We keep hearing from builders of packaging and pick-and-place machines who need a compact brushless servo motor with a holding brake, a position encoder and two swivelling cable connectors. It runs from their 400 V class drives. The ratings are 1.58 Nm continuous at stall, 3.61 Nm peak, 5000 rpm and 770 W, bolted to an aluminium plate in 40 °C air. Cogging should stay under 2 % of the continuous torque. Plan on 12,000 a year. This is a mid-priced product: cost matters, but reliability comes first.

It has to drop into existing machines. That means an FF100 flange (80 mm j6 pilot, four M6 bolts on a 100 mm circle) and a 16 mm j6 shaft, 40 mm long, with a 5 mm key and an M5 end thread. Keep the housing inside a 100 mm square and the connectors within 100 mm above the shaft axis. With the cable outlets facing the shaft, nothing may reach more than 180 mm behind the mounting face. Mass is 4.5 kg at most. Belts pull 350 N sideways at the middle of the shaft extension, and we want 20,000 hours at full speed.

With the power off, the brake must hold the peak torque; a degree of play while parked is fine. The drive releases it with 24 V, give or take 10 %. The drive also expects a single-turn sine/cosine encoder with 1024 cycles, a contact that opens when the winding overheats, and M23 plugs, nine-pin for power and seventeen-pin for feedback. Fitters should be able to turn each outlet by hand toward the shaft, the side or the rear. IP50 is enough as supplied, but leave room for a shaft seal, because some customers will ask for one.

The designer's answer:

**What the ratings ask**

770 W at 5000 rpm is 770 / 524 = 1.47 Nm, so the 1.58 Nm at stall sizes the winding. The brake has to hold 3.61 Nm. The belt pull acts 20 mm ahead of the mounting face and sizes the front bearing. All stations below are millimetres behind that face.

**What goes where in 180 mm**

From front to rear come the bearing, stator, brake, rear bearing and encoder. Four choices fix this layout.

| Choice | Alternative | Why it loses |
|---|---|---|
| Neodymium magnets, 25.4 mm long | Ferrite, about a third of the flux | A stack of some 76 mm makes the motor about 214 mm long |
| Rear bearing behind the brake, 100 mm span | Ahead of the brake, 62 mm span | The front bearing's load rises from 481 to 562 N, and its life falls to about 17,000 h |
| Extruded body between two castings | One long die casting | 1° of draft over 111 mm leaves 1.9 mm a side to bore away at one end |
| Winding leads in moulded ducts | Loose leads | They would have to find openings in the brake and bearing wall unseen, as the rotor group slides in |

**Torque from a 25 mm stack**

The rotor is 38.5 mm across its band. At stall its surface shear is 1.58 / (2 × 29.6 cm³) = 27 kPa, which calls for strong magnets and a small gap. Eight magnets, 3 mm thick, face twelve teeth across 0.5 mm of running clearance. Their R10 crowns are there to limit cogging.

Each tooth carries 142 turns of 0.45 mm wire, and a 1.8 mm lane stays free for the winding needle. Four coils in series make 4 × 1.35 = 5.4 ohm a phase. At 2.4 A crest the cold copper loses 1.5 × 2.4² × 5.4 = 47 W. I estimate 1.59 Nm at that current. The matching back-EMF at 5000 rpm is 1.59 / (1.5 × 2.4) × 524 × √3, or about 400 V crest between lines. A rectified 400 V supply gives 565 V, which leaves room for the winding's own voltage drop.

A magnet weighs 6 g and pulls outward with about 29 N at full speed. The 0.25 mm aramid band sees only some 6 MPa from that.

**Getting the heat out**

The body is warmed to 170 °C, where its 80 mm bore grows by about 0.28 mm. That clears the largest interference, 0.195 mm, and the body then shrinks onto the stack. Resin fills the slots, bonds to the bore and keys into a groove there. A dowel sets the stator's angle.

**Shaft and bearings**

A 6203 is the smallest bearing of its series that passes over a 16 mm shaft. It carries 350 × 137.5 / 100 = 481 N. With a 9.6 kN rating, its fatigue life is (9600 / 481)³ million turns, or about 26,000 h at 5000 rpm. A shoulder and a retaining ring locate each of its rings, and a shim takes up the outer ring's end play. The rear 6202 carries 131 N and floats against a wave spring, so the shaft can grow.

Bending stress is highest at the 16.4 mm grinding relief under the front bearing's rear end: 12.6 Nm gives 29 MPa. Tripled for the sharp corner, that is 87 MPa, still far below the 250 MPa or so that C45 bears in rotation.

**Holding the load with the power off**

Six springs press about 270 N on a disc with two rubbing faces. At a mean radius of 28.5 mm and a friction of 0.28, this holds 2 × 0.28 × 270 × 0.0285 = 4.3 Nm. The coil takes 24² / 44 = 13 W to release it. Ground spacers set the 0.2 mm gap. I estimate that a hot coil at 21.6 V still lifts the armature over 0.37 mm, which leaves about 0.15 mm for wear.

**Wires past a 76 mm brake**

The coils are soldered to a ring-shaped board that forms the star. Two ducts stand on it, one for the phases and one for the thermal circuit. They pass notches in the brake and end in sockets in the encoder room. The brake has its own socket. Keyed plugs on the connectors' leads latch into all three, and the earth wire goes to a bare boss on the rear housing.

**Encoder**

The bought encoder seats in a ground cone in the shaft's rear end and is drawn in by an M5 screw. A 0.3 mm spring coupling stops its body from turning but gives sideways. Slots in its feet allow alignment to the rotor.

**Materials and processes at 12,000 a year**

| Pieces | Material | Process | What it asks of the shape |
|---|---|---|---|
| Body | aluminium 6063-T6 | extruded, sawn, bored, tapped | one outer section over the whole length |
| Front flange, rear housing | aluminium A380 | die cast, machined | draft, and 0.5 mm stock on machined faces |
| Rear cover | steel DC01 | blanked, dished | even sheet, rounded dish |
| Laminations | electrical steel M400-50A | stamped, welded | grooves for the welds |
| End insulators | PPS-GF40 | moulded | drafted guards and fence |
| Lead ducts | PBT-GF30 V0 | moulded | one open side |
| Brake bobbin | PA6-GF30 | moulded | channel that two slides can leave |
| Slot liners | PEN | die cut, folded | one sheet |
| Connection board | FR4 | etched, routed | flat ring |
| Shaft | steel C45 | turned, milled, ground | reliefs at the shoulders |
| Rotor core, brake hub, brake body | sintered steel | pressed, sintered, machined | features along the axis |
| Armature, brake plate | mild steel S235 | blanked, drilled, ground | flat |
| Brake spacers | steel 11SMnPb30 | turned, ends ground | plain sleeve |
| Brake springs | spring steel | coiled | closed ends |
| Friction disc | bakelite | hot pressed, faced | only the rim is faced |
| Encoder coupling | stainless 301 | blanked, formed | two bent legs |
| Gasket; labels | NBR; PET | die cut | flat |

Magnets, wire, bearings, encoder, connectors, thermal switches, inner plugs, seals and screws are bought.

The slot liners keep the winding's voltage off the frame. PET is normally rated to 130 °C, below the switches' 140 °C, so a long overload would age it. The liners are therefore PEN film, which is rated to 155 °C and costs more.

**Assembly and service**

1. Wind the stator, fit board and ducts, shrink it into the body and pot it.
2. Fit the front flange with its bearing.
3. Build the shaft with magnets, brake, rear bearing and rear housing.
4. Guide this group into the stator between centres, which take the magnets' pull. The ducts find their windows.
5. Fit the shaft's front ring, earth wire, connectors and plugs, then the encoder and cover.

The encoder is reached by removing the cover, and the inner plugs once it is out. The brake needs the rear bearing pulled first. Body, winding and board are replaced as one part.

**Check against the brief**

- **Continuous torque:** to be tested. The estimate of 1.59 Nm leaves almost no margin. If the hot motor falls short, stack and magnets must be lengthened; 16.6 mm of the 180 mm is free.
- **Peak torque:** to be tested; about 4.1 Nm estimated at 7.1 A.
- **5000 rpm and 770 W in 40 °C air:** the back-EMF fits the supply; heating is to be tested. I expect up to 125 °C in the winding.
- **Cogging:** to be tested; under 1 % estimated.
- **Flange and shaft interfaces:** met: 80 j6 pilot, four 7 mm holes for M6 on a 100 mm circle, 16 j6 × 40 shaft with 5 mm key and M5 thread.
- **Envelope:** met. The flange is 89.4 mm square, the connectors reach 87.6 mm above the axis, and the length is 163.4 mm. An outlet turned to the rear reaches 182.7 mm.
- **Mass:** met, 3.7 kg.
- **350 N for 20,000 h:** met for bearing fatigue, 26,000 h; grease life is to be tested. No grease is named yet; it must be chosen for the bearings' running temperature.
- **Brake torque:** met by calculation, 4.3 Nm new and about 4.1 Nm at the wear limit. The lining's friction is to be tested.
- **Release at 24 V ± 10 %:** to be tested.
- **Play when parked:** met at the drawn sizes, about 0.8° of 1° from teeth, spacers and hub key. The rest is 0.06 mm at the teeth, and their tolerances must be set to stay within it.
- **Encoder and M23 connectors:** met with bought units: single-turn, 1024 sine/cosine cycles; nine and seventeen pins.
- **Overheating contact:** met; three switches in series, one on each phase, open at 140 °C.
- **Outlet directions:** met, 180° outward from the shaft direction.
- **IP50:** to be tested. The seat for a 17 × 47 × 7 seal is there and stays empty.
- **Cost:** not costed; parts, tooling and assembly must be priced at 12,000 a year before release.

One more margin is thin. At the loosest fit, 0.075 mm, the heat of rated load takes practically all the shrink; the resin and dowel must then hold the stack. Peak torque puts 3.61 / 0.04 = 90 N on the 3 mm dowel, or 13 MPa in shear, which it bears alone. The heating test must include a motor with this fit.

design.py (build123d, millimetres) builds the pieces and their assembly, and ends with product, the parts list, where each made piece names the folder of its shop programs. Its other words: bodies: what moves as one, the first standing still; joins: how the copies of a body hold; joints: a tree, each at 0 in the pose drawn; after: joints that move first; holds_by: the pair that keeps a setting, or hand, or load; flexible: thin and springy; stops: copies that meet at the end of a range; springs: their two ends; cables: drawn only; order: each copy with the way it comes from, and how far; show: about six seconds of the product at work; stands: false if it is held, hung or bolted down; mounted: what a wall, door or bench holds; in_place: wound, tied or threaded where it sits; carries: the load of its use; yearly: how many are made in a year; spec: the ratings, loads, sizes and flows of such a product; drives: what moves each axis; tools: tool points with their payload; tolerances: datums, sizes and fits that matter, by piece. Part 1 of 3:

FILE: design.py
"""Brushless servo motor, 100 mm frame: 1.58 Nm, 5000 rpm, with holding brake, encoder and two swivel connectors.

The motor's pieces are built with Z along the shaft (0 is the mounting face, the rear is +Z) and Y toward the connectors.
"""

from math import cos, radians, sin, sqrt, tan

from build123d import *


# Threads and castings
PITCH = {3: 0.5, 4: 0.7, 5: 0.8}
CLEARANCE = {3: 3.4, 4: 4.5}
DRILL_POINT = 140
QUADRANTS = [(1, 1), (-1, 1), (-1, -1), (1, -1)]
LEAD_IN = 0.5
STOCK = 0.5  # on the cast faces that are machined
SPIGOT_PLAY = 0.04
CORD, GLAND_DEPTH, GLAND_WIDTH = 1.5, 1.2, 2  # O-rings and their grooves

# Stations along the shaft
PILOT_FACE = -2.8
BODY_FRONT = 9.9
BODY_REAR = 121
RIM_REAR = 124.6
HOUSING_REAR = 157

# Front flange: IEC 60072 FF100, pilot 80 j6, four holes for M6
FLANGE, FLANGE_CORNER = 89.4, 5.5
PILOT_D, BOLT_CIRCLE, BOLT_HOLE = 80, 100, 7
NOTCH = [(13.6, 47), (14.6, 38.9), (29.2, 32), (30.2, 47)]
NOTCH_DEPTH, NOTCH_CORNER, NOTCH_BLEND = 6.6, 3, 0.8
SEAL_SEAT_D, SEAL_SEAT_FLOOR = 47, 7.5  # stays empty: the 17 x 47 x 7 lip seal is an option, and lies wholly on the 17 journal
FRONT_BEARING_AT, FRONT_BORE, FRONT_OD, FRONT_WIDTH = 11.5, 17, 40, 12  # bearing 6203
FRONT_SEAT_PRESS = 0.01  # M7, set with retaining compound so that the ring doesn't creep when the flange is hot
SHIM_T, SHIM_BORE = 0.3, 32  # picked from 0.1 to 0.5 to leave the outer ring no end play
BORE_RING_T, BORE_GROOVE_D, BORE_GROOVE_W = 1.75, 42.5, 1.85  # DIN 472
BORE_GROOVE_AT = FRONT_BEARING_AT - SHIM_T - BORE_RING_T
FRONT_HUB_END, FRONT_HUB_D, FRONT_HUB_HOLE = 26, 47, 34
FRONT_WEB, FRONT_SPIGOT_END, FRONT_GLAND_AT = 1.7, 15.5, 11.4
FRONT_RIBS, RIB_T, RIB_END = 8, 2.4, 12
FACE_POCKET, FACE_POCKET_DEPTH = [(-9, 42.2), (-30, 42.2), (-30, 20)], 6.2  # keeps the corners' walls even

# Body
HALF = 44.4
RIB_EDGE, SHELL_R = 28.2, 44
FLAT_EDGE, GROOVE_AT, GROOVE_EDGE, GROOVE_DEPTH = 10.5, 16.8, 19.4, 2.3
EDGE_BEVEL = (1.6, 2.2)
FRONT_SEAT_D, STATOR_D, REAR_SEAT_D = 79, 80, 81
STATOR_SEAT_END = 61
RESIN_KEY_AT, RESIN_KEY_W, RESIN_KEY_D = 28, 3, 80.6  # a groove that the winding's resin fills, which locks the stator endwise
SCREW_OUT, SCREW_ALONG, SCREW_THREAD = 40, 23.3, 10
FRONT_SCREWS = [(SCREW_ALONG, SCREW_OUT), (-SCREW_OUT, SCREW_ALONG), (-SCREW_ALONG, -SCREW_OUT), (SCREW_OUT, -SCREW_ALONG)]
REAR_SCREWS = [(SCREW_OUT, SCREW_ALONG), (-SCREW_OUT, SCREW_ALONG), (-SCREW_ALONG, -SCREW_OUT), (SCREW_ALONG, -SCREW_OUT)]

# Rear housing
PAD_HALF, PAD_FOOT, LEDGE, LEDGE_ROOT, RIM_STEP = 35, 22, 18.6, 38, 0.4
KEEL_HALF, KEEL_DEPTH, BELLY_R = 18.5, 44, 41.8
DRAFT, SIDE_TAPER, WEDGE_AT, WEDGE_DEPTH, WEDGE_DRAFT = 1.2, 1.6, 14.6, 1, 0.7
# The encoder room follows the outside; its bosses and two ribs keep every screw hole from outside blind
ROOM = [(14, -39.5, 2), (14, -35, 2), (24, -29, 6), (32.2, -22.5, 1.5), (32.6, -19, 2.4), (39, -19, 2), (39, 14.4, 2), (35.5, 14.4, 2), (31.2, 20, 4),
        (31.2, 30.6, 1.4), (25.1, 30.6, 3.2), (25.1, 36, 2), (28.4, 38.2, 1.2), (28.4, 41.2, 1.2), (11.7, 41.2, 1.6), (11.7, 35.2, 2),
        (5.7, 35.2, 2), (5.7, 40.5, 1.6)]
ROOM_FLOOR_R, ROOM_DRAFT = 35.5, 1.3
WALL_FRONT, WALL_REAR, REAR_GLAND_AT = 116, 121.5, 117.6
REAR_BEARING_AT, REAR_BORE, REAR_OD, REAR_WIDTH = 112, 15, 35, 11  # bearing 6202
FLOAT_PLAY, WAVE_HEIGHT, CREEP_GLAND_AT = 0.02, 1.5, 117.5  # an O-ring keeps the floating ring from creeping
REAR_HUB_D, REAR_HUB_END, REAR_HUB_HOLE = 42, 127, 27
WINDOW_OUT, WINDOW_PLAY, WINDOW_DRAFT = 37.9, 0.3, 3  # funnels for the sockets, which close them to a narrow gap
POST_R, POST_D, POST_END, POST_THREAD = 32, 6.5, 130.5, 6.5
EARTH_AT, EARTH_END, EARTH_BOSS_D, EARTH_RIB, EARTH_SPOT_D = (29.5, 12.5), 126.5, 8.5, 3, 9
LUG_T, LUG_REACH, LUG_BARREL, WASHER_T = 0.8, 6, 6, 0.5
COVER_SCREWS = [(28.5, 34), (-28.5, 34), (-36, -22.4), (36, -22.4)]  # the upper two pass under the connectors' screw holes
COVER_THREAD = 7.4

# Rear cover
GASKET_T, GASKET_SQUEEZE, COVER_T, COVER_INSET = 1, 0.2, 1, 1
DISH_UP, DISH_R, DISH_FLAT_R, DISH_HEIGHT, DISH_BLEND = 4, 32, 23.5, 4.6, 4
COVER_AT = HOUSING_REAR + GASKET_T - GASKET_SQUEEZE

# Shaft: extension 16 j6 x 40, DIN 6885 key 5 x 5 in a P9 keyway, DIN 332 end thread M5
SHAFT_D, SHAFT_TIP, END_THREAD, CENTRE_MOUTH = 16, -40, 12.5, 7
KEY, KEY_LENGTH, KEYWAY_DEPTH, KEYWAY_END, KEY_ANGLE = 5, 25, 3, -8, 45
COLLAR_D, CORE_SEAT_D, HUB_SEAT_D, SHAFT_STEP = 23, 21, 19, 0.4
SHAFT_RING_T, SHAFT_GROOVE_D, SHAFT_GROOVE_W = 1, 16.2, 1.1  # DIN 471
RELIEF_W, RELIEF_DEPTH = 2, 0.3
HUB_RING_T, HUB_GROOVE_D, HUB_GROOVE_W, HUB_RING_LAND = 1.2, 18, 1.3, 1.5  # DIN 471
SHAFT_END, TAPER_D, TAPER, TAPER_DEPTH, TAPER_MOUTH, CENTRE_THREAD = 126, 9.25, 0.1, 11, 10.2, 15.5  # encoder cone 9.25, 1:10, with M5
PRESS, LIGHT_PRESS = 0.03, 0.01

# Rotor: the magnets' crown keeps cogging under 1% of the rated torque
STACK_AT, MAGNET_LENGTH = 34, 25.4
POLES, CORE_D, MAGNET_T, MAGNET_CROWN_R, BAND_T, AIR_GAP = 8, 32, 3, 10, 0.25, 0.5
CORE_RIB_W, CORE_RIB_H, BOND = 1.6, 0.8, 0.05

# Stator: 12 coils of 142 turns, four in series a phase, in star
TEETH, LAMINATIONS, LAMINATION_T = 12, 51, 0.5
SHRINK, STATOR_SEAT_BAND, LAMINATION_BAND = 0.16, [0, 0.025], [-0.06, 0.035]
STATOR_BORE = CORE_D + 2 * (MAGNET_T + BAND_T + AIR_GAP)
TOOTH_W, SLOT_MOUTH, SLOT_NECK, SLOT_START, SLOT_FLOOR, SLOT_CORNER = 5.8, 2.2, 20.7, 21.6, 35.8, 0.8
WELD_GROOVES, WELD_GROOVE_R = 4, 1.2
DOWEL_D, DOWEL_LENGTH, DOWEL_HOLE, DOWEL_SUNK, DOWEL_NOTCH = 3, 6, 2.98, 0.2, (3.2, 2.2)  # clocks the stack as it goes in, and is cast in with it
STACK = LAMINATIONS * LAMINATION_T
STACK_MIDDLE, STACK_END = STACK_AT + STACK / 2, STACK_AT + STACK
LINING = 0.25
INSULATOR_T, INSULATOR_D, GUARD_R, GUARD_T, GUARD_H, FENCE_R, FENCE_H = 3, 76, 20.9, 1.2, 6, 36.2, 9.5
PEGS, PEG_D, PEG_HOLE, PEG_H, PEG_R = 3, 1.4, 1.6, 2, 37.1
COIL_IN, COIL_OUT, NEEDLE_GAP, COIL_OHMS = 22.1, 34.5, 1.8, 1.35
BOARD_AT, BOARD_T, BOARD_OD, BOARD_ID = STACK_END + FENCE_H, 1.6, 78.6, 46
COIL_PAD_R, COIL_PAD_ANGLE, COIL_WIRE, COIL_HOLE = 34, 6, 0.5, 1
PHASE_PAD_R, PHASE_PAD_PITCH = 28.6, 5
SWITCH_SIZE, SWITCH_CAP_T, SWITCH_R, SWITCH_ANGLES = (4, 6.5, 2.4), 0.4, 25, (150, 180, 210)  # one on a coil of each phase
RESIN_END, RESIN_COVER, RESIN_COLLAR = 73, 1, (12, 15, 2)

# Lead ducts and inner plugs: the phases and the thermal pair each have their own
POWER_DUCT, THERMAL_DUCT = DUCT_ANGLES = (60, 120)
DUCT_IN, DUCT_OUT, DUCT_W, DUCT_WALL, DUCT_ARCH, DUCT_END, DUCT_DRAFT = 32, 36.8, 11.8, 0.9, 5.6, 125, 0.6
DUCT_PEG, DUCT_PEG_HOLE, DUCT_NOTCH_R, DUCT_NOTCH_W = 1.2, 1.8, 31.5, 13
POLE_PITCH, SOCKET_T, SOCKET_WALL, SOCKET_LENGTH, PLUG_NOSE, PLUG_GRIP = 3, 4.4, 0.7, 12, 6, 8
DUCT_SOCKET_R, DUCT_SOCKET_AT = DUCT_IN + DUCT_WALL + SOCKET_T / 2, 115
BRAKE_SOCKET_R, BRAKE_SOCKET_ANGLE, BRAKE_SOCKET_SUNK = 28.6, 90, 3
PHASE_WIRE, BRAKE_WIRE, SWITCH_WIRE, ENCODER_WIRE = 1.5, 1.1, 1.2, 0.8

# Brake: six springs give 270 N on a mean radius of 28.5, so 4.3 Nm at a friction of 0.28, and more with the lining's 0.35.
# At 21.6 V and 140 C the coil lifts the armature over a gap of up to 0.37
BRAKE_D, BRAKE_BORE, POLE_FACE, BRAKE_GAP = 76, 20.5, 86, 0.2
POCKET_IN, POCKET_OUT, POCKET_DEPTH, RECESS_DEPTH = 18.5, 30, 19.5, 4.5
BRAKE_PITCH_R, SPACER_ANGLES, SPRING_ASIDE = 34.5, (30, 150, 270), 12
MOUNT_R, MOUNT_ANGLES = 28, range(45, 360, 90)
SPACER_THREAD, MOUNT_THREAD = 7, 7.5
LEAD_HOLE_D, LEAD_HOLE_AT = 3.4, (0, 28.1)
SPRING_D, SPRING_WIRE, SPRING_COILS, SPRING_FREE, SPRING_POCKET_D, SPRING_POCKET = 5, 0.9, 9, 17.4, 5.3, 13
ARMATURE_T, DISC_T, PLATE_T, PLATE_BORE = 3.8, 3.5, 2.8, 49
DISC_D, RUBBING_R, DISC_RELIEF, DISC_BOSS_R, DISC_BOSS = 62, 26, 0.3, 21.5, 2.5
SPACER_D, SPACER_BORE, SPACER_PLAY, SPACER_SUNK, SPACER_EDGE = 5, 3.2, 0.1, 1.5, 0.2
SPACER_LENGTH = SPACER_SUNK + BRAKE_GAP + ARMATURE_T + DISC_T  # ground in steps of 0.02 and picked to suit, for a gap of 0.2 to 0.22
ARMATURE_AT = POLE_FACE - BRAKE_GAP - ARMATURE_T
DISC_AT = ARMATURE_AT - DISC_T
HUB_AT, HUB_LENGTH, SPLINES, SPLINE_ROOT, SPLINE_TIP, SPLINE_W, SPLINE_LEAD = 67.8, 12, 12, 17, 19, 4, 0.8
SPLINE_PLAY, SPLINE_ROOM = 0.06, 0.2  # on each flank; at root and tip
HUB_KEY, HUB_KEY_LENGTH, HUB_KEYWAY_DEPTH = 4, 8, 2.5
BOBBIN_LENGTH, BOBBIN_T, BOBBIN_PLAY, BOBBIN_RIM = 18.5, 1, 0.15, 0.5

# Encoder
ENCODER_AT, ENCODER_D, ENCODER_LENGTH, ENCODER_SPINDLE, ENCODER_SEAT, ENCODER_BOSS_D = 130.4, 50, 28.6, 12, 151, 34
PLUG_SIZE, PLUG_AT = (11, 8, 6), (0, 24, 147)
TETHER_AT, TETHER_T, TETHER_FLATS, TETHER_ID, TETHER_BEND = POST_END, 0.3, 47, ENCODER_BOSS_D + 0.4, 1.2
LEG_W, LEG_H, LEG_SCREW_AT, FOOT_END, FOOT_SWING, RING_FLOAT = 12, 11.5, 138.5, 36, 4.4, 1.6
LINK_IN, LINK_W, LINK_SLIT, LINK_END, EAR_END = 26, 1.5, 1.5, 1, 21

# Connectors: M23 x 1 angled receptacles, built with Z up from the pad and the mouth toward -X
CONNECTOR_AT, CONNECTOR_SIDE, FEED_HOLE_D, FEED_DEPTH = 140.7, 20, 17, 14.5
BASE, BASE_T, BASE_PITCH, BASE_SHOULDER, SWIVEL_H = 27.6, 4.6, 22.6, 11.2, 14
BASE_RING_D, BASE_THREAD = 20, 6.2
ELBOW_R, ELBOW_H, ELBOW_FRONT, ELBOW_TAIL, RIDGE_W, RIDGE_H = 13.4, 29, -22.4, 15.3, 12, 43.2
BARREL_D, BARREL_BORE, MOUTH = 23, 19.6, -42
CONTACT_LENGTH, CONTACT_TIP, INSERT_REAR = 24, -40, -18
CONTACT_COLLAR, CONTACT_COLLAR_AT = 0.25, 15  # holds a contact in its insert

# Labels
LABEL_SIZE, LABEL_CORNER, LABEL_AT, LABEL_T = (35.5, 19.6), 3, 84.8, 0.15
NAMEPLATE_SIZE, NAMEPLATE_AT = (56, 46), 55


def polar(r, angle):
    return r * cos(radians(angle)), r * sin(radians(angle))


def lean(depth, angle):
    """How far a drafted wall moves over that depth."""
    return depth * tan(radians(angle))


def outline(points, plane=Plane.XY):
    """A sketch through (x, y) corners; a third number rounds that corner."""
    with BuildSketch() as sketch:
        with BuildLine():
            Polyline([p[:2] for p in points], close=True)
        make_face()
        for x, y, *radius in points:
            if radius:
                fillet(sketch.vertices().sort_by_distance((x, y, 0))[0], radius[0])
    face = sketch.face()
    return plane * (face if face.normal_at().Z > 0 else -face)


def section(points):
    """A sketch of (radius, z) corners, to revolve about Z."""
    return outline(points, Plane.XZ)


def mirrored(half):
    """The corners of a whole outline from those of its +X half."""
    return [*half, *((-x, *rest) for x, *rest in reversed(half))]


def drilled(d, depth):
    """A drilled hole from z = 0 down, with the drill's point."""
    with BuildPart() as hole:
        revolve(section([(0, 0), (d / 2, 0), (d / 2, -depth), (0, -depth - lean(d / 2, 90 - DRILL_POINT / 2))]), Axis.Z)
    return hole.part


def tapped(d, depth):
    """A tapped hole from z = 0 down, drilled three pitches deeper."""
    with BuildPart() as hole:
        Cylinder(d / 2, depth, align=(Align.CENTER, Align.CENTER, Align.MAX))
        add(drilled(d - PITCH[d], depth + 3 * PITCH[d]))
    return hole.part


def facing_front(z):
    """The plane at that station, turned so that holes go in toward the rear."""
    return Pos(0, 0, z) * Rot(180, 0, 0)


def spigot(d, shoulder, gland, end):
    """Corners of a spigot from its shoulder, over its O-ring groove, to the lead-in at its end."""
    r, floor, way = (d - SPIGOT_PLAY) / 2, d / 2 - GLAND_DEPTH, 1 if end > shoulder else -1
    near, far = (gland, gland + GLAND_WIDTH)[::way]
    return [(r, shoulder), (r, near), (floor, near), (floor, far), (r, far), (r, end - way * LEAD_IN), (r - LEAD_IN, end)]


# ---------------------------------------------------------------- Housings

BOLT_HOLES = [polar(BOLT_CIRCLE / 2, a) for a in range(45, 360, 90)]
FRONT_SHOULDER = FRONT_BEARING_AT + FRONT_WIDTH
FRONT_SEAT_R = (FRONT_OD - FRONT_SEAT_PRESS) / 2
FLANGE_BORE = [(SEAL_SEAT_D / 2 + LEAD_IN, PILOT_FACE), (SEAL_SEAT_D / 2, PILOT_FACE + LEAD_IN), (SEAL_SEAT_D / 2, SEAL_SEAT_FLOOR),
               (FRONT_SEAT_R + LEAD_IN, SEAL_SEAT_FLOOR), (FRONT_SEAT_R, SEAL_SEAT_FLOOR + LEAD_IN), (FRONT_SEAT_R, FRONT_SHOULDER),
               (FRONT_HUB_HOLE / 2, FRONT_SHOULDER), (FRONT_HUB_HOLE / 2, FRONT_HUB_END + 1)]
FLANGE_PILOT = [(PILOT_D / 2 - LEAD_IN, PILOT_FACE), (PILOT_D / 2, PILOT_FACE + LEAD_IN), (PILOT_D / 2, 0)]
FLANGE_SPIGOT = spigot(FRONT_SEAT_D, BODY_FRONT, FRONT_GLAND_AT, FRONT_SPIGOT_END)


def flange_casting():
    """The front flange as it leaves the die, parted at its rear face."""
    parting, face, end = BODY_FRONT + STOCK, PILOT_FACE - STOCK, FRONT_SPIGOT_END + STOCK
    pilot, ring, seal, seat = PILOT_D / 2 + STOCK, FRONT_SEAT_D / 2 + STOCK, SEAL_SEAT_D / 2 - STOCK, FRONT_OD / 2 - STOCK
    hole, hub, pocket = FRONT_HUB_HOLE / 2 - STOCK, FRONT_HUB_D / 2, ring - 3.4
    with BuildPart() as casting:
        with BuildSketch(Plane.XY.offset(parting)):
            RectangleRounded(FLANGE, FLANGE, FLANGE_CORNER)
        extrude(amount=parting + STOCK, dir=(0, 0, -1), taper=1.5)
        revolve(section([(0, face), (pilot - 0.1, face), (pilot + 0.1, 0), (ring + 0.2, parting - 1), (ring - 0.1, end), (pocket, end),
                         (hub, end), (hub, FRONT_HUB_END), (0, FRONT_HUB_END)]), Axis.Z)
        # pocket between hub and spigot
        revolve(section([(pocket + 0.3, FRONT_HUB_END), (pocket - 0.4, FRONT_WEB, 1.5), (hub + 3.6, FRONT_WEB, 1.5), (hub + 3.3, SEAL_SEAT_FLOOR + 3, 2),
                         (hub, SEAL_SEAT_FLOOR + 7, 2), (hub - 0.6, FRONT_HUB_END)]), Axis.Z, mode=Mode.SUBTRACT)
        with BuildSketch(Plane.XY.offset(RIB_END)):
            with PolarLocations((hub + pocket) / 2, FRONT_RIBS):
                Rectangle(pocket - hub + 2.5, RIB_T)
        extrude(amount=RIB_END - FRONT_WEB + 0.5, dir=(0, 0, -1), taper=-2)
        # cored bore
        revolve(section([(0, face), (seal + 0.2, face), (seal - 0.2, SEAL_SEAT_FLOOR - STOCK, 0.8), (seat + 0.2, SEAL_SEAT_FLOOR - STOCK),
                         (seat - 0.3, FRONT_SHOULDER - STOCK, 0.8), (hole + 0.1, FRONT_SHOULDER - STOCK), (hole - 0.1, FRONT_HUB_END), (0, FRONT_HUB_END)]),
                Axis.Z, mode=Mode.SUBTRACT)
        # notches for the screw heads
        with BuildPart(mode=Mode.PRIVATE) as notch:
            extrude(outline([(*corner, NOTCH_CORNER) for corner in NOTCH], Plane.XY.offset(-STOCK)), amount=NOTCH_DEPTH + STOCK, taper=3)
            fillet(notch.edges().group_by(Axis.Z)[-1], NOTCH_BLEND)
        with PolarLocations(0, len(FRONT_SCREWS)):
            add(notch.part, mode=Mode.SUBTRACT)
        with BuildSketch(Plane.XY.offset(-STOCK)) as pockets:
            with PolarLocations(0, len(BOLT_HOLES)):
                add(outline(FACE_POCKET))
            Circle(pilot + 0.8, mode=Mode.SUBTRACT)
            fillet(pockets.vertices(), 1.2)
        extrude(amount=FACE_POCKET_DEPTH + STOCK, taper=3.5, mode=Mode.SUBTRACT)
        with BuildSketch(Plane.XY.offset(-STOCK)):
            with Locations(BOLT_HOLES):
                Circle(BOLT_HOLE / 2 - 0.25)
        extrude(amount=parting + STOCK, taper=2, mode=Mode.SUBTRACT)
    return casting.part


def make_front_flange():
    with BuildPart() as flange:
        add(flange_casting())
        revolve(section([*reversed(FLANGE_BORE), *FLANGE_PILOT, (FLANGE, 0), (FLANGE, BODY_FRONT), *FLANGE_SPIGOT,
                         (FRONT_HUB_D / 2 + 5, FRONT_SPIGOT_END), (FRONT_HUB_D / 2 + 5, FRONT_HUB_END + 1)]), Axis.Z, mode=Mode.INTERSECT)
        with Locations((0, 0, BORE_GROOVE_AT + BORE_GROOVE_W / 2)):
            Cylinder(BORE_GROOVE_D / 2, BORE_GROOVE_W, mode=Mode.SUBTRACT)
        with Locations(BOLT_HOLES):
            Hole(BOLT_HOLE / 2)
        with Locations(FRONT_SCREWS):
            Hole(CLEARANCE[4] / 2)
    return flange.part


SHELL_CORNER = sqrt(SHELL_R**2 - RIB_EDGE**2)
BODY_BORE = [(REAR_SEAT_D / 2 + LEAD_IN, BODY_REAR), (REAR_SEAT_D / 2, BODY_REAR - 2 * LEAD_IN), (REAR_SEAT_D / 2, STATOR_SEAT_END + 2),
             (STATOR_D / 2, STATOR_SEAT_END), (STATOR_D / 2, STACK_AT), (FRONT_SEAT_D / 2, STACK_AT),
             (FRONT_SEAT_D / 2, RESIN_KEY_AT + RESIN_KEY_W), (RESIN_KEY_D / 2, RESIN_KEY_AT + RESIN_KEY_W),
             (RESIN_KEY_D / 2, RESIN_KEY_AT), (FRONT_SEAT_D / 2, RESIN_KEY_AT),
             (FRONT_SEAT_D / 2, BODY_FRONT + 2 * LEAD_IN), (FRONT_SEAT_D / 2 + LEAD_IN, BODY_FRONT)]


def corner_channel():
    """The hollow that clears a mounting bolt, from the side rib to the top flat."""
    return [(HALF, RIB_EDGE, 0.8), (SHELL_CORNER, RIB_EDGE, 3), (RIB_EDGE, SHELL_CORNER, 3),
            (RIB_EDGE, HALF - EDGE_BEVEL[1], 0.8), (RIB_EDGE - EDGE_BEVEL[0], HALF, 0.8)]


def body_outline():
    upper = [(HALF, FLAT_EDGE, 1), (HALF - GROOVE_DEPTH, GROOVE_AT, 0.8), (HALF, GROOVE_EDGE, 0.8), *corner_channel()]
    return outline(mirrored([*((x, -y, r) for x, y, r in reversed(upper)), *upper]))


def make_body():
    with BuildPart() as body:
        extrude(Pos(0, 0, BODY_FRONT) * body_outline(), amount=BODY_REAR - BODY_FRONT)
        revolve(section([(0, BODY_REAR), *BODY_BORE, (0, BODY_FRONT)]), Axis.Z, mode=Mode.SUBTRACT)
        with Locations([Pos(x, y) * facing_front(BODY_FRONT) for x, y in FRONT_SCREWS] + [Pos(x, y, BODY_REAR) for x, y in REAR_SCREWS]):
            add(tapped(4, SCREW_THREAD), mode=Mode.SUBTRACT)
        # for the stator's dowel, under the nameplate
        with Locations(Pos(0, -HALF, STACK_MIDDLE) * Rot(90, 0, 0)):
            Hole(DOWEL_HOLE / 2, depth=DOWEL_LENGTH)
    return body.part


REAR_SHOULDER = REAR_BEARING_AT + REAR_WIDTH + WAVE_HEIGHT
REAR_SEAT_R = (REAR_OD + FLOAT_PLAY) / 2
HOUSING_BORE = [(REAR_SEAT_R + LEAD_IN, REAR_BEARING_AT), (REAR_SEAT_R, REAR_BEARING_AT + LEAD_IN), (REAR_SEAT_R, REAR_SHOULDER),
                (REAR_HUB_HOLE / 2, REAR_SHOULDER), (REAR_HUB_HOLE / 2, REAR_HUB_END + 1)]
BRAKE_PILOT_R = (REAR_HUB_D - SPIGOT_PLAY) / 2
HOUSING_PILOT = [(BRAKE_PILOT_R - LEAD_IN, REAR_BEARING_AT), (BRAKE_PILOT_R, REAR_BEARING_AT + LEAD_IN), (BRAKE_PILOT_R, WALL_FRONT)]
HOUSING_SPIGOT = spigot(REAR_SEAT_D, BODY_REAR, REAR_GLAND_AT, WALL_FRONT)
BRAKE_SCREWS = [polar(MOUNT_R, a) for a in MOUNT_ANGLES]
POSTS = [(POST_R, 0), (-POST_R, 0)]
FEED_HOLES = [(side * CONNECTOR_SIDE, CONNECTOR_AT) for side in (1, -1)]  # on the pad: x, z
BASE_HOLES = [(i * BASE_PITCH / 2, j * BASE_PITCH / 2) for i, j in QUADRANTS]
BASE_SCREWS = [(x + dx, z + dz) for x, z in FEED_HOLES for dx, dz in BASE_HOLES]
CAST_PAD = HALF + STOCK + lean(HOUSING_REAR - RIM_REAR, DRAFT)


def on_pad(x, z, y=HALF):
    """A place on the connector pad, with its Z pointing out of the pad."""
    return Pos(x, y, z) * Rot(-90, 0, 0)


def tail_outline(inset=0.0, side=0.0, top=CAST_PAD):
    """The housing behind its rim: keel, round belly, side cheeks and connector pad."""
    keel, belly, cheek, foot = KEEL_HALF - inset, BELLY_R - inset, HALF - inset - side, RIB_EDGE - inset
    keel_root, cheek_root = (keel, -sqrt(belly**2 - keel**2)), (sqrt(belly**2 - foot**2), -foot)
    with BuildSketch() as sketch:
        with BuildLine():
            Polyline((0, inset - KEEL_DEPTH), (keel, inset - KEEL_DEPTH), keel_root)
            RadiusArc(keel_root, cheek_root, -belly)
            Polyline(cheek_root, (cheek, -foot), (cheek, LEDGE - inset), (LEDGE_ROOT - inset / 2, LEDGE - inset),
                     (PAD_HALF - inset, PAD_FOOT - inset / 2), (PAD_HALF - inset, top - inset), (0, top - inset))
            mirror(about=Plane.YZ)
        make_face()
        fillet(sketch.vertices().filter_by(lambda v: abs(v.X) > 1), 2)
    return sketch.face()


def socket_width(poles):
    return poles * POLE_PITCH + 0.8


def socket_windows():
    """The cores for the two ducts and the brake's socket; they widen toward the front."""
    with BuildSketch() as sketch:
        with PolarLocations(DUCT_IN - WINDOW_PLAY, len(DUCT_ANGLES), POWER_DUCT, THERMAL_DUCT - POWER_DUCT, endpoint=True):
            Rectangle(DUCT_W, DUCT_W + 2 * WINDOW_PLAY, align=(Align.MIN, Align.CENTER))
        Circle(WINDOW_OUT, mode=Mode.INTERSECT)
        with PolarLocations(BRAKE_SOCKET_R, 1, BRAKE_SOCKET_ANGLE):
            Rectangle(SOCKET_T + 2 * WINDOW_PLAY, socket_width(2) + 2 * WINDOW_PLAY)
        fillet(sketch.vertices(), 0.8)
    with BuildPart() as cores:
        extrude(Pos(0, 0, RIM_REAR) * sketch.sketch, amount=RIM_REAR - WALL_FRONT + STOCK, dir=(0, 0, -1), taper=-WINDOW_DRAFT)
    return cores.part


def groove_section(z, depth, at, sx, sy):
    """A vee with the slopes of the body's grooves."""
    vee = [(0, 0), (GROOVE_DEPTH, GROOVE_EDGE - GROOVE_AT), (GROOVE_DEPTH, FLAT_EDGE - GROOVE_AT)]
    return outline([(sx * (HALF - depth + 1.2 * x), sy * (at + 1.2 * y)) for x, y in vee], Plane.XY.offset(z))


def housing_casting():
    """The rear housing as the two halves of the die form it, parted behind its rim."""
    rim, end, wall, nose = BODY_REAR - STOCK, HOUSING_REAR + STOCK, WALL_FRONT - STOCK, REAR_BEARING_AT - STOCK
    ring, hub, seat, hole = REAR_SEAT_D / 2 + STOCK, REAR_HUB_D / 2 + STOCK, REAR_OD / 2 - STOCK, REAR_HUB_HOLE / 2 - STOCK
    tail = lean(end - RIM_REAR, DRAFT)
    rim_half = [*((x, -y, r) for x, y, r in reversed(corner_channel())), (HALF, RIB_EDGE, 0.8), (PAD_HALF, RIB_EDGE, 2), (PAD_HALF, CAST_PAD, 2)]
    with BuildPart() as casting:
        loft([Pos(0, 0, RIM_REAR) * tail_outline(), Pos(0, 0, end) * tail_outline(tail, SIDE_TAPER - tail)], ruled=True)
        fillet(casting.edges().group_by(Axis.Z)[-1], 1.2)
        extrude(outline(mirrored(rim_half), Plane.XY.offset(RIM_REAR)), amount=RIM_REAR - rim, dir=(0, 0, -1), taper=2.5)
        # the body's grooves run on through the rim and fade along the cheeks
        stations = [(rim, GROOVE_DEPTH, GROOVE_AT), (RIM_REAR, WEDGE_DEPTH, WEDGE_AT), (end, WEDGE_DEPTH + lean(end - RIM_REAR, WEDGE_DRAFT), WEDGE_AT)]
        for sx, sy in QUADRANTS:
            loft([groove_section(*station, sx, sy) for station in stations], ruled=True, mode=Mode.SUBTRACT)
        # spigot, bearing wall and the brake's pilot
        revolve(section([(0, nose), (hub - 0.1, nose), (hub + 0.1, wall, 0.8), (ring - 0.1, wall), (ring + 0.1, rim), (0, rim)]), Axis.Z)
        # encoder room
        with BuildPart(mode=Mode.SUBTRACT):
            extrude(outline(mirrored(ROOM), Plane.XY.offset(end)), amount=end - WALL_FRONT, dir=(0, 0, -1), taper=ROOM_DRAFT)
            revolve(section([(0, REAR_HUB_END), (hub - 0.3, REAR_HUB_END, 1), (hub, WALL_REAR, 0.8), (ROOM_FLOOR_R, WALL_REAR), (ROOM_FLOOR_R + 3, RIM_REAR),
                             (FLANGE, RIM_REAR), (FLANGE, end + 1), (0, end + 1)]), Axis.Z, mode=Mode.INTERSECT)
        # posts for the encoder's tether and boss for the earth lug
        with BuildSketch(Plane.XY.offset(POST_END)):
            with PolarLocations(POST_R + POST_D / 2, len(POSTS)):
                SlotCenterToCenter(POST_D, POST_D)
        extrude(amount=POST_END - WALL_REAR + 0.5, dir=(0, 0, -1), taper=-2.5)
        with BuildSketch(Plane.XY.offset(EARTH_END + STOCK)):
            with Locations(EARTH_AT):
                Circle(EARTH_BOSS_D / 2)
            SlotCenterPoint([1.16 * v for v in EARTH_AT], EARTH_AT, EARTH_RIB)
        extrude(amount=EARTH_END + STOCK - WALL_REAR + 0.5, dir=(0, 0, -1), taper=-2.5)
        add(socket_windows(), mode=Mode.SUBTRACT)
        revolve(section([(0, nose), (seat + 0.2, nose), (seat - 0.3, REAR_SHOULDER - STOCK, 0.8), (hole + 0.1, REAR_SHOULDER - STOCK),
                         (hole - 0.1, REAR_HUB_END), (0, REAR_HUB_END)]), Axis.Z, mode=Mode.SUBTRACT)
    return casting.part


def make_rear_housing():
    with BuildPart() as housing:
        add(housing_casting())
        revolve(section([*reversed(HOUSING_BORE), *HOUSING_PILOT, *reversed(HOUSING_SPIGOT), (FLANGE, BODY_REAR), (FLANGE, HOUSING_REAR),
                         (REAR_HUB_HOLE / 2, HOUSING_REAR)]), Axis.Z, mode=Mode.INTERSECT)
        # the pad is faced a little below the rim
        split(bisect_by=Plane.ZX.offset(HALF + RIM_STEP), keep=Keep.BOTTOM)
        with Locations((0, HALF, RIM_REAR)):
            Box(FLANGE, 2 * RIM_STEP, FLANGE, align=(Align.CENTER, Align.MIN, Align.MIN), mode=Mode.SUBTRACT)
        with Locations((0, 0, CREEP_GLAND_AT + GLAND_WIDTH / 2)):
            Cylinder(REAR_OD / 2 + GLAND_DEPTH, GLAND_WIDTH, mode=Mode.SUBTRACT)
        for places, d in ((REAR_SCREWS, 4), (BRAKE_SCREWS, 3)):
            with Locations([(x, y, RIM_REAR) for x, y in places]):
                Hole(CLEARANCE[d] / 2, depth=RIM_REAR - WALL_FRONT)
        with Locations([(x, y, HOUSING_REAR) for x, y in COVER_SCREWS]):
            add(tapped(4, COVER_THREAD), mode=Mode.SUBTRACT)
        with Locations([(x, y, POST_END) for x, y in POSTS]):
            add(tapped(3, POST_THREAD), mode=Mode.SUBTRACT)
        # the earth boss is spot-faced to bare metal and masked from the paint
        with Locations((*EARTH_AT, EARTH_END)):
            Cylinder(EARTH_SPOT_D / 2, 2 * STOCK, align=(Align.CENTER, Align.CENTER, Align.MIN), mode=Mode.SUBTRACT)
            Hole(4 / 2, depth=EARTH_END - WALL_FRONT)
        with Locations([on_pad(x, z) for x, z in FEED_HOLES]):
            Hole(FEED_HOLE_D / 2, depth=FEED_DEPTH)
        with Locations([on_pad(x, z) for x, z in BASE_SCREWS]):
            add(tapped(3, BASE_THREAD), mode=Mode.SUBTRACT)
    return housing.part


def cover_outline():
    tail = lean(HOUSING_REAR - RIM_REAR, DRAFT)
    return tail_outline(tail + COVER_INSET, SIDE_TAPER - tail, HALF + tail)


def dish(offset_by=0.0):
    """What lies under the cover's dish, up to its inner face or, offset, its outer one."""
    shift = offset_by * (sqrt((DISH_R - DISH_FLAT_R) ** 2 + DISH_HEIGHT**2) - (DISH_R - DISH_FLAT_R)) / DISH_HEIGHT
    with BuildPart() as form:
        revolve(section([(0, -10), (FLANGE, -10), (FLANGE, offset_by), (DISH_R + shift, offset_by, DISH_BLEND + COVER_T - offset_by),
                         (DISH_FLAT_R + shift, DISH_HEIGHT + offset_by, DISH_BLEND + offset_by), (0, DISH_HEIGHT + offset_by)]), Axis.Z)
    return Pos(0, DISH_UP) * form.part


def make_rear_cover():
    with BuildPart() as cover:
        extrude(cover_outline(), amount=2 * DISH_HEIGHT, dir=(0, 0, 1))
        add(dish(COVER_T), mode=Mode.INTERSECT)
        add(dish(), mode=Mode.SUBTRACT)
        with Locations(COVER_SCREWS):
            Hole(CLEARANCE[4] / 2)
    return cover.part


def make_cover_gasket():
    with BuildPart() as gasket:
        with BuildSketch():
            add(cover_outline())
            add(outline(mirrored(ROOM)), mode=Mode.SUBTRACT)
            with Locations(COVER_SCREWS):
                Circle(CLEARANCE[4] / 2, mode=Mode.SUBTRACT)
        extrude(amount=GASKET_T)
    return gasket.part


def label(size):
    with BuildPart() as film:
        with BuildSketch():
            RectangleRounded(*size, LABEL_CORNER)
        extrude(amount=LABEL_T)
    return film.part


def make_warning_label():
    return label(LABEL_SIZE)


def make_nameplate():
    return label(NAMEPLATE_SIZE)


# ---------------------------------------------------------------- Connectors

BARREL_AXIS = Axis((0, 0, ELBOW_H), (1, 0, 0))
NECK_D, NECK_FOOT = 21, 6
SEAM = [(-30, SWIVEL_H - 1), (-14, SWIVEL_H - 1), (-11.5, 18), (6, 34.5), (11, 34.5), (ELBOW_TAIL + 1, 41.5), (ELBOW_TAIL + 1, 50), (-30, 50)]
GRIP_GROOVES = [(-25, -12), (23, 0), (36, 3.5), (47, 3.5), (58, 3.5)]  # angle above the barrel's axis, rear end less 2
HOOD_RINGS, HOOD_ARROW, HOOD_LINE = (2.5, 6.4), (-18, 2.2), 0.5
POWER_CONTACTS = [polar(5.2, a) for a in (20, 90, 160, 270)]
BRAKE_CONTACTS = [polar(6.2, a) for a in (205, 232, 308, 335)] + [(0, 0)]
FEEDBACK_CONTACTS = [polar(6.6, 90 + k * 360 / 11) for k in range(11)] + [polar(3.4, 90 + k * 72) for k in range(5)] + [(0, 0)]


def along_barrel(points):
    """A sketch of (x, radius) corners, to revolve about the barrel's axis."""
    return outline([(x, ELBOW_H + r) for x, r in points], Plane.XZ)


def make_connector_base():
    with BuildPart() as base:
        revolve(section([(0, 0), (BASE, 0), (BASE, BASE_T), (16.8, BASE_T), (14.5, BASE_SHOULDER), (13.3, BASE_SHOULDER + 0.4),
                         (12.7, SWIVEL_H), (0, SWIVEL_H)]), Axis.Z)
        with BuildSketch():
            RectangleRounded(BASE, BASE, 2.2)
        extrude(amount=SWIVEL_H, mode=Mode.INTERSECT)
        with BuildSketch(Plane.XY.offset(BASE_T)):
            with Locations(BASE_HOLES):
                Circle(3.1)
        extrude(amount=SWIVEL_H, mode=Mode.SUBTRACT)
        with Locations(BASE_HOLES):
            Hole(3.2 / 2)
        # wire way, swivel seat and sealing groove
        revolve(section([(0, 0), (FEED_HOLE_D / 2, 0), (FEED_HOLE_D / 2, NECK_FOOT), (NECK_D / 2 + 0.8, NECK_FOOT), (NECK_D / 2 + 0.8, NECK_FOOT + 2),
                         (NECK_D / 2, NECK_FOOT + 2), (NECK_D / 2, SWIVEL_H), (0, SWIVEL_H)]), Axis.Z, mode=Mode.SUBTRACT)
        with BuildSketch():
            Circle((BASE_RING_D + CORD + GLAND_WIDTH) / 2)
            Circle((BASE_RING_D + CORD - GLAND_WIDTH) / 2, mode=Mode.SUBTRACT)
        extrude(amount=GLAND_DEPTH, mode=Mode.SUBTRACT)
    return base.part


def elbow_shell(r):
    """The hollow bend, of outer radius r about the barrel's axis."""
    with BuildPart() as shell:
        revolve(along_barrel([(ELBOW_FRONT, 0), (ELBOW_FRONT, r - 0.6), (ELBOW_FRONT + 0.6, r), (ELBOW_TAIL + 1, r), (ELBOW_TAIL + 1, 0)]), BARREL_AXIS)
        extrude(outline([(ELBOW_FRONT + 0.2, 39), (ELBOW_TAIL + 1, 39), (ELBOW_TAIL + 1, RIDGE_H), (ELBOW_FRONT + 0.2, RIDGE_H - 0.7, 0.6)], Plane.XZ),
                amount=RIDGE_W / 2, both=True)
        extrude(outline([(4, -9.5), (ELBOW_TAIL + 2.4, 0, 4), (4, 9.5)], Plane.XY.offset(SWIVEL_H + 1.3)), amount=ELBOW_H - SWIVEL_H + 8)
        with BuildSketch():
            SlotCenterPoint((ELBOW_TAIL - r - 20, 0), (ELBOW_TAIL - r - 0.1, 0), 2 * r + 0.2)
        extrude(amount=RIDGE_H + 1, mode=Mode.INTERSECT)
        revolve(section([(0, SWIVEL_H + 0.2), (r - 0.6, SWIVEL_H + 0.2), (r - 0.3, SWIVEL_H + 0.6), (r - 0.3, ELBOW_H), (0, ELBOW_H)]), Axis.Z)
        revolve(along_barrel([(ELBOW_FRONT, 0), (ELBOW_FRONT, 11), (-14, 11), (-14, 9), (6, 9), (8, 6), (8, 0)]), BARREL_AXIS, mode=Mode.SUBTRACT)
        Cylinder(FEED_HOLE_D / 2, ELBOW_H, align=(Align.CENTER, Align.CENTER, Align.MIN), mode=Mode.SUBTRACT)
    return shell.part


def knuckle():
    """The hinge on which the hood opens for wiring."""
    with BuildPart() as hinge:
        with Locations((-13.6, 0, SWIVEL_H + 3.2)):
            Cylinder(2.5, 16.4, rotation=(90, 0, 0))
        revolve(along_barrel([(ELBOW_FRONT, 0), (ELBOW_FRONT, 11), (-14, 11), (-14, 0)]), BARREL_AXIS, mode=Mode.SUBTRACT)
    return hinge.part


def make_connector_elbow():
    with BuildPart() as elbow:
        add(elbow_shell(ELBOW_R - 0.3))
        extrude(outline(SEAM, Plane.XZ), amount=BASE, both=True, mode=Mode.SUBTRACT)
        add(knuckle())
        # neck that turns in the base
        neck = NECK_D / 2 - 0.05
        revolve(section([(FEED_HOLE_D / 2, NECK_FOOT), (neck + 0.8, NECK_FOOT), (neck + 0.8, NECK_FOOT + 1.95), (neck, NECK_FOOT + 1.95),
                         (neck, SWIVEL_H + 0.5), (FEED_HOLE_D / 2, SWIVEL_H + 0.5)]), Axis.Z)
    return elbow.part


def make_connector_hood():
    with BuildPart() as hood:
        add(elbow_shell(ELBOW_R))
        extrude(outline(SEAM, Plane.XZ), amount=BASE, both=True, mode=Mode.INTERSECT)
        add(knuckle(), mode=Mode.SUBTRACT)
        for angle, end in GRIP_GROOVES:
            for turn in (angle, 180 - angle):
                with Locations(Pos(0, 0, ELBOW_H) * Rot(turn, 0, 0) * Pos((ELBOW_FRONT + 2.5 + end + 2) / 2, ELBOW_R, 0)):
                    Box(end + 2 - ELBOW_FRONT - 2.5, 0.9, 0.8, mode=Mode.SUBTRACT)
        # spanner flats
        for side in (1, -1):
            with BuildSketch(Plane.XZ.offset(side * (ELBOW_R + 0.6))):
                with Locations((-11.5, ELBOW_H)):
                    RectangleRounded(6.5, 5.6, 1.6)
            extrude(amount=1, both=True, mode=Mode.SUBTRACT)
        # on the ridge: a ring and an arc over the swivel's axis, and the arrow that the quick-lock plug is lined up with
        with BuildSketch(Plane.XY.offset(RIDGE_H)):
            Circle(HOOD_RINGS[1] + HOOD_LINE / 2)
            Circle(HOOD_RINGS[1] - HOOD_LINE / 2, mode=Mode.SUBTRACT)
            Rectangle(RIDGE_W, RIDGE_W - 1, align=(Align.MIN, Align.CENTER), mode=Mode.INTERSECT)
            Circle(HOOD_RINGS[0] + HOOD_LINE / 2)
            Circle(HOOD_RINGS[0] - HOOD_LINE / 2, mode=Mode.SUBTRACT)
        extrude(amount=-0.6, mode=Mode.SUBTRACT)
        with BuildSketch(Plane.XY.offset(RIDGE_H)):
            with Locations((HOOD_ARROW[0], 0)):
                RegularPolygon(HOOD_ARROW[1], 3, rotation=180)
        extrude(amount=-0.9, mode=Mode.SUBTRACT)
        # sunk screw that holds the hood shut
        with BuildSketch(Plane.XY.offset(RIDGE_H)):
            with Locations((ELBOW_TAIL - 3.9, 0)):
                Circle(2.9)
                Circle(2.3, mode=Mode.SUBTRACT)
                RegularPolygon(1.2, 6)
        extrude(amount=-1.6, mode=Mode.SUBTRACT)
    return hood.part


def barrel(turns):
    """M23 x 1 with flats for a quick-lock plug; the thread is drawn as rings."""
    r, root, start = BARREL_D / 2, BARREL_D / 2 - 0.55, ELBOW_FRONT - 6.2
    thread = [p for k in range(turns) for p in ((start - k, root), (start - k - 0.4, r), (start - k - 0.55, r))]
    with BuildPart() as shell:
        revolve(along_barrel([(-14, BARREL_BORE / 2 - 1), (-14, 11), (ELBOW_FRONT, 11), (ELBOW_FRONT, r + 0.2), (ELBOW_FRONT - 3.2, r + 0.2),
                              (ELBOW_FRONT - 3.2, r + 0.7), (ELBOW_FRONT - 4.2, r + 0.7),  # the rib that the quick-lock plug latches on
                              (ELBOW_FRONT - 4.2, r - 0.9), (start, r - 0.9), *thread, (start - turns, root), (MOUTH + 0.2, root), (MOUTH, root - 0.3),
                              (MOUTH, BARREL_BORE / 2), (INSERT_REAR, BARREL_BORE / 2), (INSERT_REAR, BARREL_BORE / 2 - 1)]), BARREL_AXIS)
        with BuildSketch(Plane.YZ.offset(MOUTH)):
            with Locations((0, ELBOW_H)):
                with PolarLocations(root + 1.05, 4, start_angle=45):
                    Rectangle(2, 9)
        extrude(amount=ELBOW_FRONT - MOUTH - 0.5, mode=Mode.SUBTRACT)
    return shell.part


def make_power_barrel():
    return barrel(8)


def make_feedback_barrel():
    return barrel(13)


def seated(places):
    return [Pos(CONTACT_TIP, y, ELBOW_H + z) * Rot(0, 90, 0) for y, z in places]


def insert(contacts, skirt):
    """The insulator in a barrel: contacts lists (places, diameter); its skirt lines the mouth up to that x."""
    r, floor = BARREL_BORE / 2, MOUTH + 12
    with BuildPart() as body:
        revolve(along_barrel([(INSERT_REAR, 0), (INSERT_REAR, r), (skirt, r), (skirt, r - 1), (floor, r - 1), (floor, 0)]), BARREL_AXIS)
        with Locations(((skirt + floor) / 2, 0, ELBOW_H + r - 1.3)):
            Box(floor - skirt, 1.6, 1.4)  # keys the plug
        for places, d in contacts:
            add([place * make_contact(d) for place in seated(places)], mode=Mode.SUBTRACT)
    return body.part


def make_power_insert():
    return insert([(POWER_CONTACTS, 2), (BRAKE_CONTACTS, 1)], MOUTH)


def make_feedback_insert():
    return insert([(FEEDBACK_CONTACTS, 1)], MOUTH + 8)


def make_contact(d):
    with BuildPart() as pin:
        Cylinder(d / 2, CONTACT_LENGTH, align=(Align.CENTER, Align.CENTER, Align.MIN))
        chamfer(pin.edges().sort_by(Axis.Z)[0], d / 4)
        with Locations((0, 0, CONTACT_COLLAR_AT)):
            Cylinder(d / 2 + CONTACT_COLLAR, 2)
    return pin.part


# ---------------------------------------------------------------- Rotor


def relieved(d, z, way):
    """Corners of the grinding relief where a seat meets its shoulder; way is +1 if the seat lies behind the shoulder."""
    return [(d / 2 - RELIEF_DEPTH, z), (d / 2 - RELIEF_DEPTH, z + way * RELIEF_W), (d / 2, z + way * RELIEF_W)][::way]


HUB_END = HUB_AT + HUB_LENGTH
CORE_SEAT_END, HUB_SEAT_END = STACK_AT + MAGNET_LENGTH, HUB_END + HUB_GROOVE_W + HUB_RING_LAND
FRONT_JOURNAL, REAR_JOURNAL = FRONT_BORE + LIGHT_PRESS, REAR_BORE + LIGHT_PRESS
CORE_JOURNAL, HUB_JOURNAL = CORE_SEAT_D + PRESS, HUB_SEAT_D + LIGHT_PRESS
HUB_KEY_AT = HUB_AT + RELIEF_W + 0.5 + HUB_KEY_LENGTH / 2

def make_shaft():
    neck, waist = (CORE_SEAT_D - SHAFT_STEP) / 2, (HUB_SEAT_D - SHAFT_STEP) / 2
    with BuildPart() as shaft:
        revolve(section([(0, SHAFT_TIP), (SHAFT_D / 2 - LEAD_IN, SHAFT_TIP), (SHAFT_D / 2, SHAFT_TIP + LEAD_IN), (SHAFT_D / 2, 0), (FRONT_JOURNAL / 2, LEAD_IN),
                         *relieved(FRONT_JOURNAL, FRONT_SHOULDER, -1), (COLLAR_D / 2, FRONT_SHOULDER), (COLLAR_D / 2, STACK_AT),
                         *relieved(CORE_JOURNAL, STACK_AT, 1), (CORE_JOURNAL / 2, CORE_SEAT_END), (neck, CORE_SEAT_END + 1), (neck, HUB_AT),
                         *relieved(HUB_JOURNAL, HUB_AT, 1), (HUB_JOURNAL / 2, HUB_SEAT_END), (waist, HUB_SEAT_END + 1), (waist, REAR_BEARING_AT),
                         *relieved(REAR_JOURNAL, REAR_BEARING_AT, 1), (REAR_JOURNAL / 2, SHAFT_END - LEAD_IN), (REAR_JOURNAL / 2 - LEAD_IN, SHAFT_END),
                         (TAPER_D / 2, SHAFT_END), ((TAPER_D - TAPER * TAPER_DEPTH) / 2, SHAFT_END - TAPER_DEPTH), (0, SHAFT_END - TAPER_DEPTH)]), Axis.Z)
        for z, d, width in ((FRONT_BEARING_AT - SHAFT_GROOVE_W, SHAFT_GROOVE_D, SHAFT_GROOVE_W), (HUB_END, HUB_GROOVE_D, HUB_GROOVE_W)):
            add(Pos(0, 0, z) * tube(d, COLLAR_D, width), mode=Mode.SUBTRACT)
        with Locations(facing_front(SHAFT_TIP)):
            add(tapped(5, END_THREAD), mode=Mode.SUBTRACT)
        # 60 degree centres
        for z, mouth, way in ((SHAFT_TIP, CENTRE_MOUTH, 1), (SHAFT_END, TAPER_MOUTH, -1)):
            revolve(section([(0, z), (mouth / 2, z), (0, z + way * lean(mouth / 2, 60))]), Axis.Z, mode=Mode.SUBTRACT)
        with Locations((0, 0, SHAFT_END - TAPER_DEPTH)):
            add(tapped(5, CENTRE_THREAD), mode=Mode.SUBTRACT)
        with BuildSketch(Plane.ZX.offset(SHAFT_D / 2 - KEYWAY_DEPTH)):
            with Locations((SHAFT_TIP, 0)):
                SlotOverall(2 * (KEYWAY_END - SHAFT_TIP), KEY - PRESS)
        extrude(amount=KEY, mode=Mode.SUBTRACT)
        with BuildSketch(Plane.ZX.offset(HUB_SEAT_D / 2 - HUB_KEYWAY_DEPTH)):
            with Locations((HUB_KEY_AT, 0)):
                SlotOverall(HUB_KEY_LENGTH, HUB_KEY - PRESS)
        extrude(amount=HUB_KEY, mode=Mode.SUBTRACT)
    return shaft.part


def make_shaft_key():
    with BuildPart() as key:
        Box(KEY, KEY, KEY_LENGTH, align=(Align.CENTER, Align.MIN, Align.MIN))
        chamfer(key.edges().filter_by(Axis.Z), 0.25)
    return key.part


def make_hub_key():
    with BuildPart() as key:
        with BuildSketch(Plane.ZX):
            SlotOverall(HUB_KEY_LENGTH, HUB_KEY)
        extrude(amount=HUB_KEY)
    return key.part


def core_outline():
    """Ribs between the magnet seats set the poles' pitch."""
    with BuildSketch() as sketch:
        Circle(CORE_D / 2)
        with PolarLocations(CORE_D / 2, POLES, start_angle=180 / POLES):
            Rectangle(2 * CORE_RIB_H, CORE_RIB_W)
    return sketch.face()


def press_bore(d, length):
    """Corners of a press-fit bore with a lead-in at each end."""
    r, edge = d / 2, 0.3
    return [(r + edge, 0), (r, edge), (r, length - edge), (r + edge, length)]


def make_rotor_core():
    with BuildPart() as core:
        extrude(core_outline(), amount=MAGNET_LENGTH)
        revolve(section([(0, 0), *press_bore(CORE_SEAT_D, MAGNET_LENGTH), (0, MAGNET_LENGTH)]), Axis.Z, mode=Mode.SUBTRACT)
    return core.part


CROWN_CENTRE = CORE_D / 2 + MAGNET_T - MAGNET_CROWN_R


def make_magnet():
    with BuildPart() as magnet:
        with BuildSketch():
            with Locations((CROWN_CENTRE, 0)):
                Circle(MAGNET_CROWN_R)
            Circle(CORE_D / 2 + BOND, mode=Mode.SUBTRACT)
            with Locations(((CORE_RIB_W / 2 + BOND) / sin(radians(180 / POLES)), 0)):
                add(outline([(0, 0), polar(CORE_D, -180 / POLES), polar(CORE_D, 180 / POLES)]), mode=Mode.INTERSECT)
        extrude(amount=MAGNET_LENGTH)
    return magnet.part


def tube(inner, outer, length):
    with BuildPart() as sleeve:
        with BuildSketch():
            Circle(outer / 2)
            Circle(inner / 2, mode=Mode.SUBTRACT)
        extrude(amount=length)
    return sleeve.part


def make_rotor_band():
    """Its epoxy fills the valleys between the crowns."""
    with BuildPart() as band:
        with BuildSketch():
            Circle(CORE_D / 2 + MAGNET_T + BAND_T)
            Circle(CORE_D / 2, mode=Mode.SUBTRACT)
            with PolarLocations(CROWN_CENTRE, POLES):
                Circle(MAGNET_CROWN_R, mode=Mode.SUBTRACT)
        extrude(amount=MAGNET_LENGTH)
    return band.part


# ---------------------------------------------------------------- Stator

TOOTH_ANGLE = 360 / TEETH
WOUND_LENGTH = STACK + 2 * INSULATOR_T
BOARD_TOP = BOARD_AT + BOARD_T
PEG_PLACES = [polar(PEG_R, 30 + k * 360 / PEGS) for k in range(PEGS)]
STACK_PEGS = [(PEG_R, 0), (-PEG_R, 0)]
COIL_ENDS = [polar(COIL_PAD_R, side * COIL_PAD_ANGLE) for side in (1, -1)]
DUCT_PEGS = [(DUCT_OUT - DUCT_PEG / 2, side * (DUCT_W - DUCT_WALL) / 2) for side in (1, -1)]


def turned(x, y, angle):
    """The point x, y after a turn about the shaft."""
    return tuple(along + across for along, across in zip(polar(x, angle), polar(y, angle + 90)))


DUCT_HOLES = [turned(x, y, angle) for angle in DUCT_ANGLES for x, y in DUCT_PEGS]


def slot_half(s):
    """Half the slot's width at s from the axis: the teeth have parallel sides."""
    return lean(s, TOOTH_ANGLE / 2) - TOOTH_W / 2 / cos(radians(TOOTH_ANGLE / 2))


SLOT_SIDE = [(SLOT_NECK, SLOT_MOUTH / 2), (SLOT_START, slot_half(SLOT_START), SLOT_CORNER), (SLOT_FLOOR, slot_half(SLOT_FLOOR), SLOT_CORNER)]


def slot_outline(mouth=True):
    """One slot along +X, with or without its mouth."""
    half = [(STATOR_BORE / 2 - 1, SLOT_MOUTH / 2), *SLOT_SIDE] if mouth else SLOT_SIDE
    return outline([*((x, -y, *r) for x, y, *r in half), *reversed(half)])


def slotted_ring(outer, inner):
    with BuildSketch() as sketch:
        Circle(outer / 2)
        Circle(inner / 2, mode=Mode.SUBTRACT)
        with PolarLocations(0, TEETH, start_angle=TOOTH_ANGLE / 2):
            add(slot_outline(), mode=Mode.SUBTRACT)
    return sketch.face()


def lamination_outline():
    with BuildSketch() as sketch:
        add(slotted_ring(STATOR_D + SHRINK, STATOR_BORE))
        with PolarLocations(STATOR_D / 2, WELD_GROOVES, start_angle=TOOTH_ANGLE):
            Circle(WELD_GROOVE_R, mode=Mode.SUBTRACT)
        with Locations((0, -STATOR_D / 2)):
            RectangleRounded(DOWEL_NOTCH[0], 2 * DOWEL_NOTCH[1], 0.4, mode=Mode.SUBTRACT)
    return sketch.face()


def make_lamination():
    with BuildPart() as lamination:
        extrude(lamination_outline(), amount=LAMINATION_T)
        with Locations(STACK_PEGS):
            Hole(PEG_HOLE / 2)
    return lamination.part


def make_slot_liner():
    """One folded sheet through the stack and both end insulators; its lips lie under the tooth tips."""
    with BuildPart() as liner:
        with BuildSketch():
            add(slot_outline(mouth=False))
            offset(amount=-LINING, mode=Mode.SUBTRACT)
            Rectangle(2 * SLOT_START, SLOT_MOUTH, mode=Mode.SUBTRACT)
        extrude(amount=WOUND_LENGTH)
    return liner.part


def make_end_insulator():
    """Covers one end of the stack, on two pegs. Guards keep the coils out of the bore; the fence carries the board on three more."""
    inner, outer = STATOR_BORE / 2 + 0.3, INSULATOR_D / 2
    with BuildPart() as insulator:
        extrude(slotted_ring(INSULATOR_D, 2 * inner), amount=INSULATOR_T)
        with BuildSketch(Plane.XY.offset(INSULATOR_T)):
            with PolarLocations(GUARD_R, TEETH):
                RectangleRounded(GUARD_T, TOOTH_W, 0.3)
        extrude(amount=GUARD_H - INSULATOR_T, taper=1.5)
        revolve(section([(FENCE_R, INSULATOR_T), (outer, INSULATOR_T), (outer - 0.15, FENCE_H), (FENCE_R + 0.15, FENCE_H)]), Axis.Z)
        for z, places, way in ((FENCE_H, PEG_PLACES, 1), (0, STACK_PEGS, -1)):
            with BuildSketch(Plane.XY.offset(z)):
                with Locations(places):
                    Circle(PEG_D / 2)
            extrude(amount=way * PEG_H, taper=1)
    return insulator.part


def coil_build(x):
    """How thick the winding lies on its tooth at x from the axis; a lane stays free for the winding needle."""
    return lean(x, TOOTH_ANGLE / 2) - NEEDLE_GAP / 2 / cos(radians(TOOTH_ANGLE / 2)) - TOOTH_W / 2 - LINING


def make_stator_coil():
    """On the tooth along +X, about the middle of the stack."""
    width = TOOTH_W + 2 * LINING
    with BuildPart() as coil:
        for x in (COIL_IN, COIL_OUT):
            with BuildSketch(Plane.YZ.offset(x)):
                RectangleRounded(width + 2 * coil_build(x), WOUND_LENGTH + 2 * coil_build(x), coil_build(x))
        loft(ruled=True)
        Box(STATOR_D, width, WOUND_LENGTH, mode=Mode.SUBTRACT)
        # the wire's two ends rise into the board, where solder fills the holes
        leave, board = WOUND_LENGTH / 2 + 2, BOARD_AT - STACK_MIDDLE
        for z, d, height in ((leave, COIL_WIRE, board - leave), (board, COIL_HOLE - 0.05, BOARD_T)):
            with BuildSketch(Plane.XY.offset(z)):
                with Locations(COIL_ENDS):
                    Circle(d / 2)
            extrude(amount=height)
    return coil.part


def make_connection_board():
    with BuildPart() as board:
        with BuildSketch():
            Circle(BOARD_OD / 2)
            Circle(BOARD_ID / 2, mode=Mode.SUBTRACT)
            with Locations(PEG_PLACES):
                Circle(PEG_HOLE / 2, mode=Mode.SUBTRACT)
            with Locations(DUCT_HOLES):
                Circle(DUCT_PEG_HOLE / 2, mode=Mode.SUBTRACT)
            with PolarLocations(0, TEETH):
                with Locations(COIL_ENDS):
                    Circle(COIL_HOLE / 2, mode=Mode.SUBTRACT)
        extrude(amount=BOARD_T)
    return board.part


def switch_block(wall):
    """A thermal switch with that much round it; its cap stands on z = 0."""
    width, length, height = (size + 2 * wall for size in SWITCH_SIZE)
    with BuildPart() as block:
        with BuildSketch(Plane.XY.offset(SWITCH_CAP_T - wall)):
            RectangleRounded(width, length, 1 + wall)
        extrude(amount=height)
    return block.part


def make_thermal_switch():
    return switch_block(0)
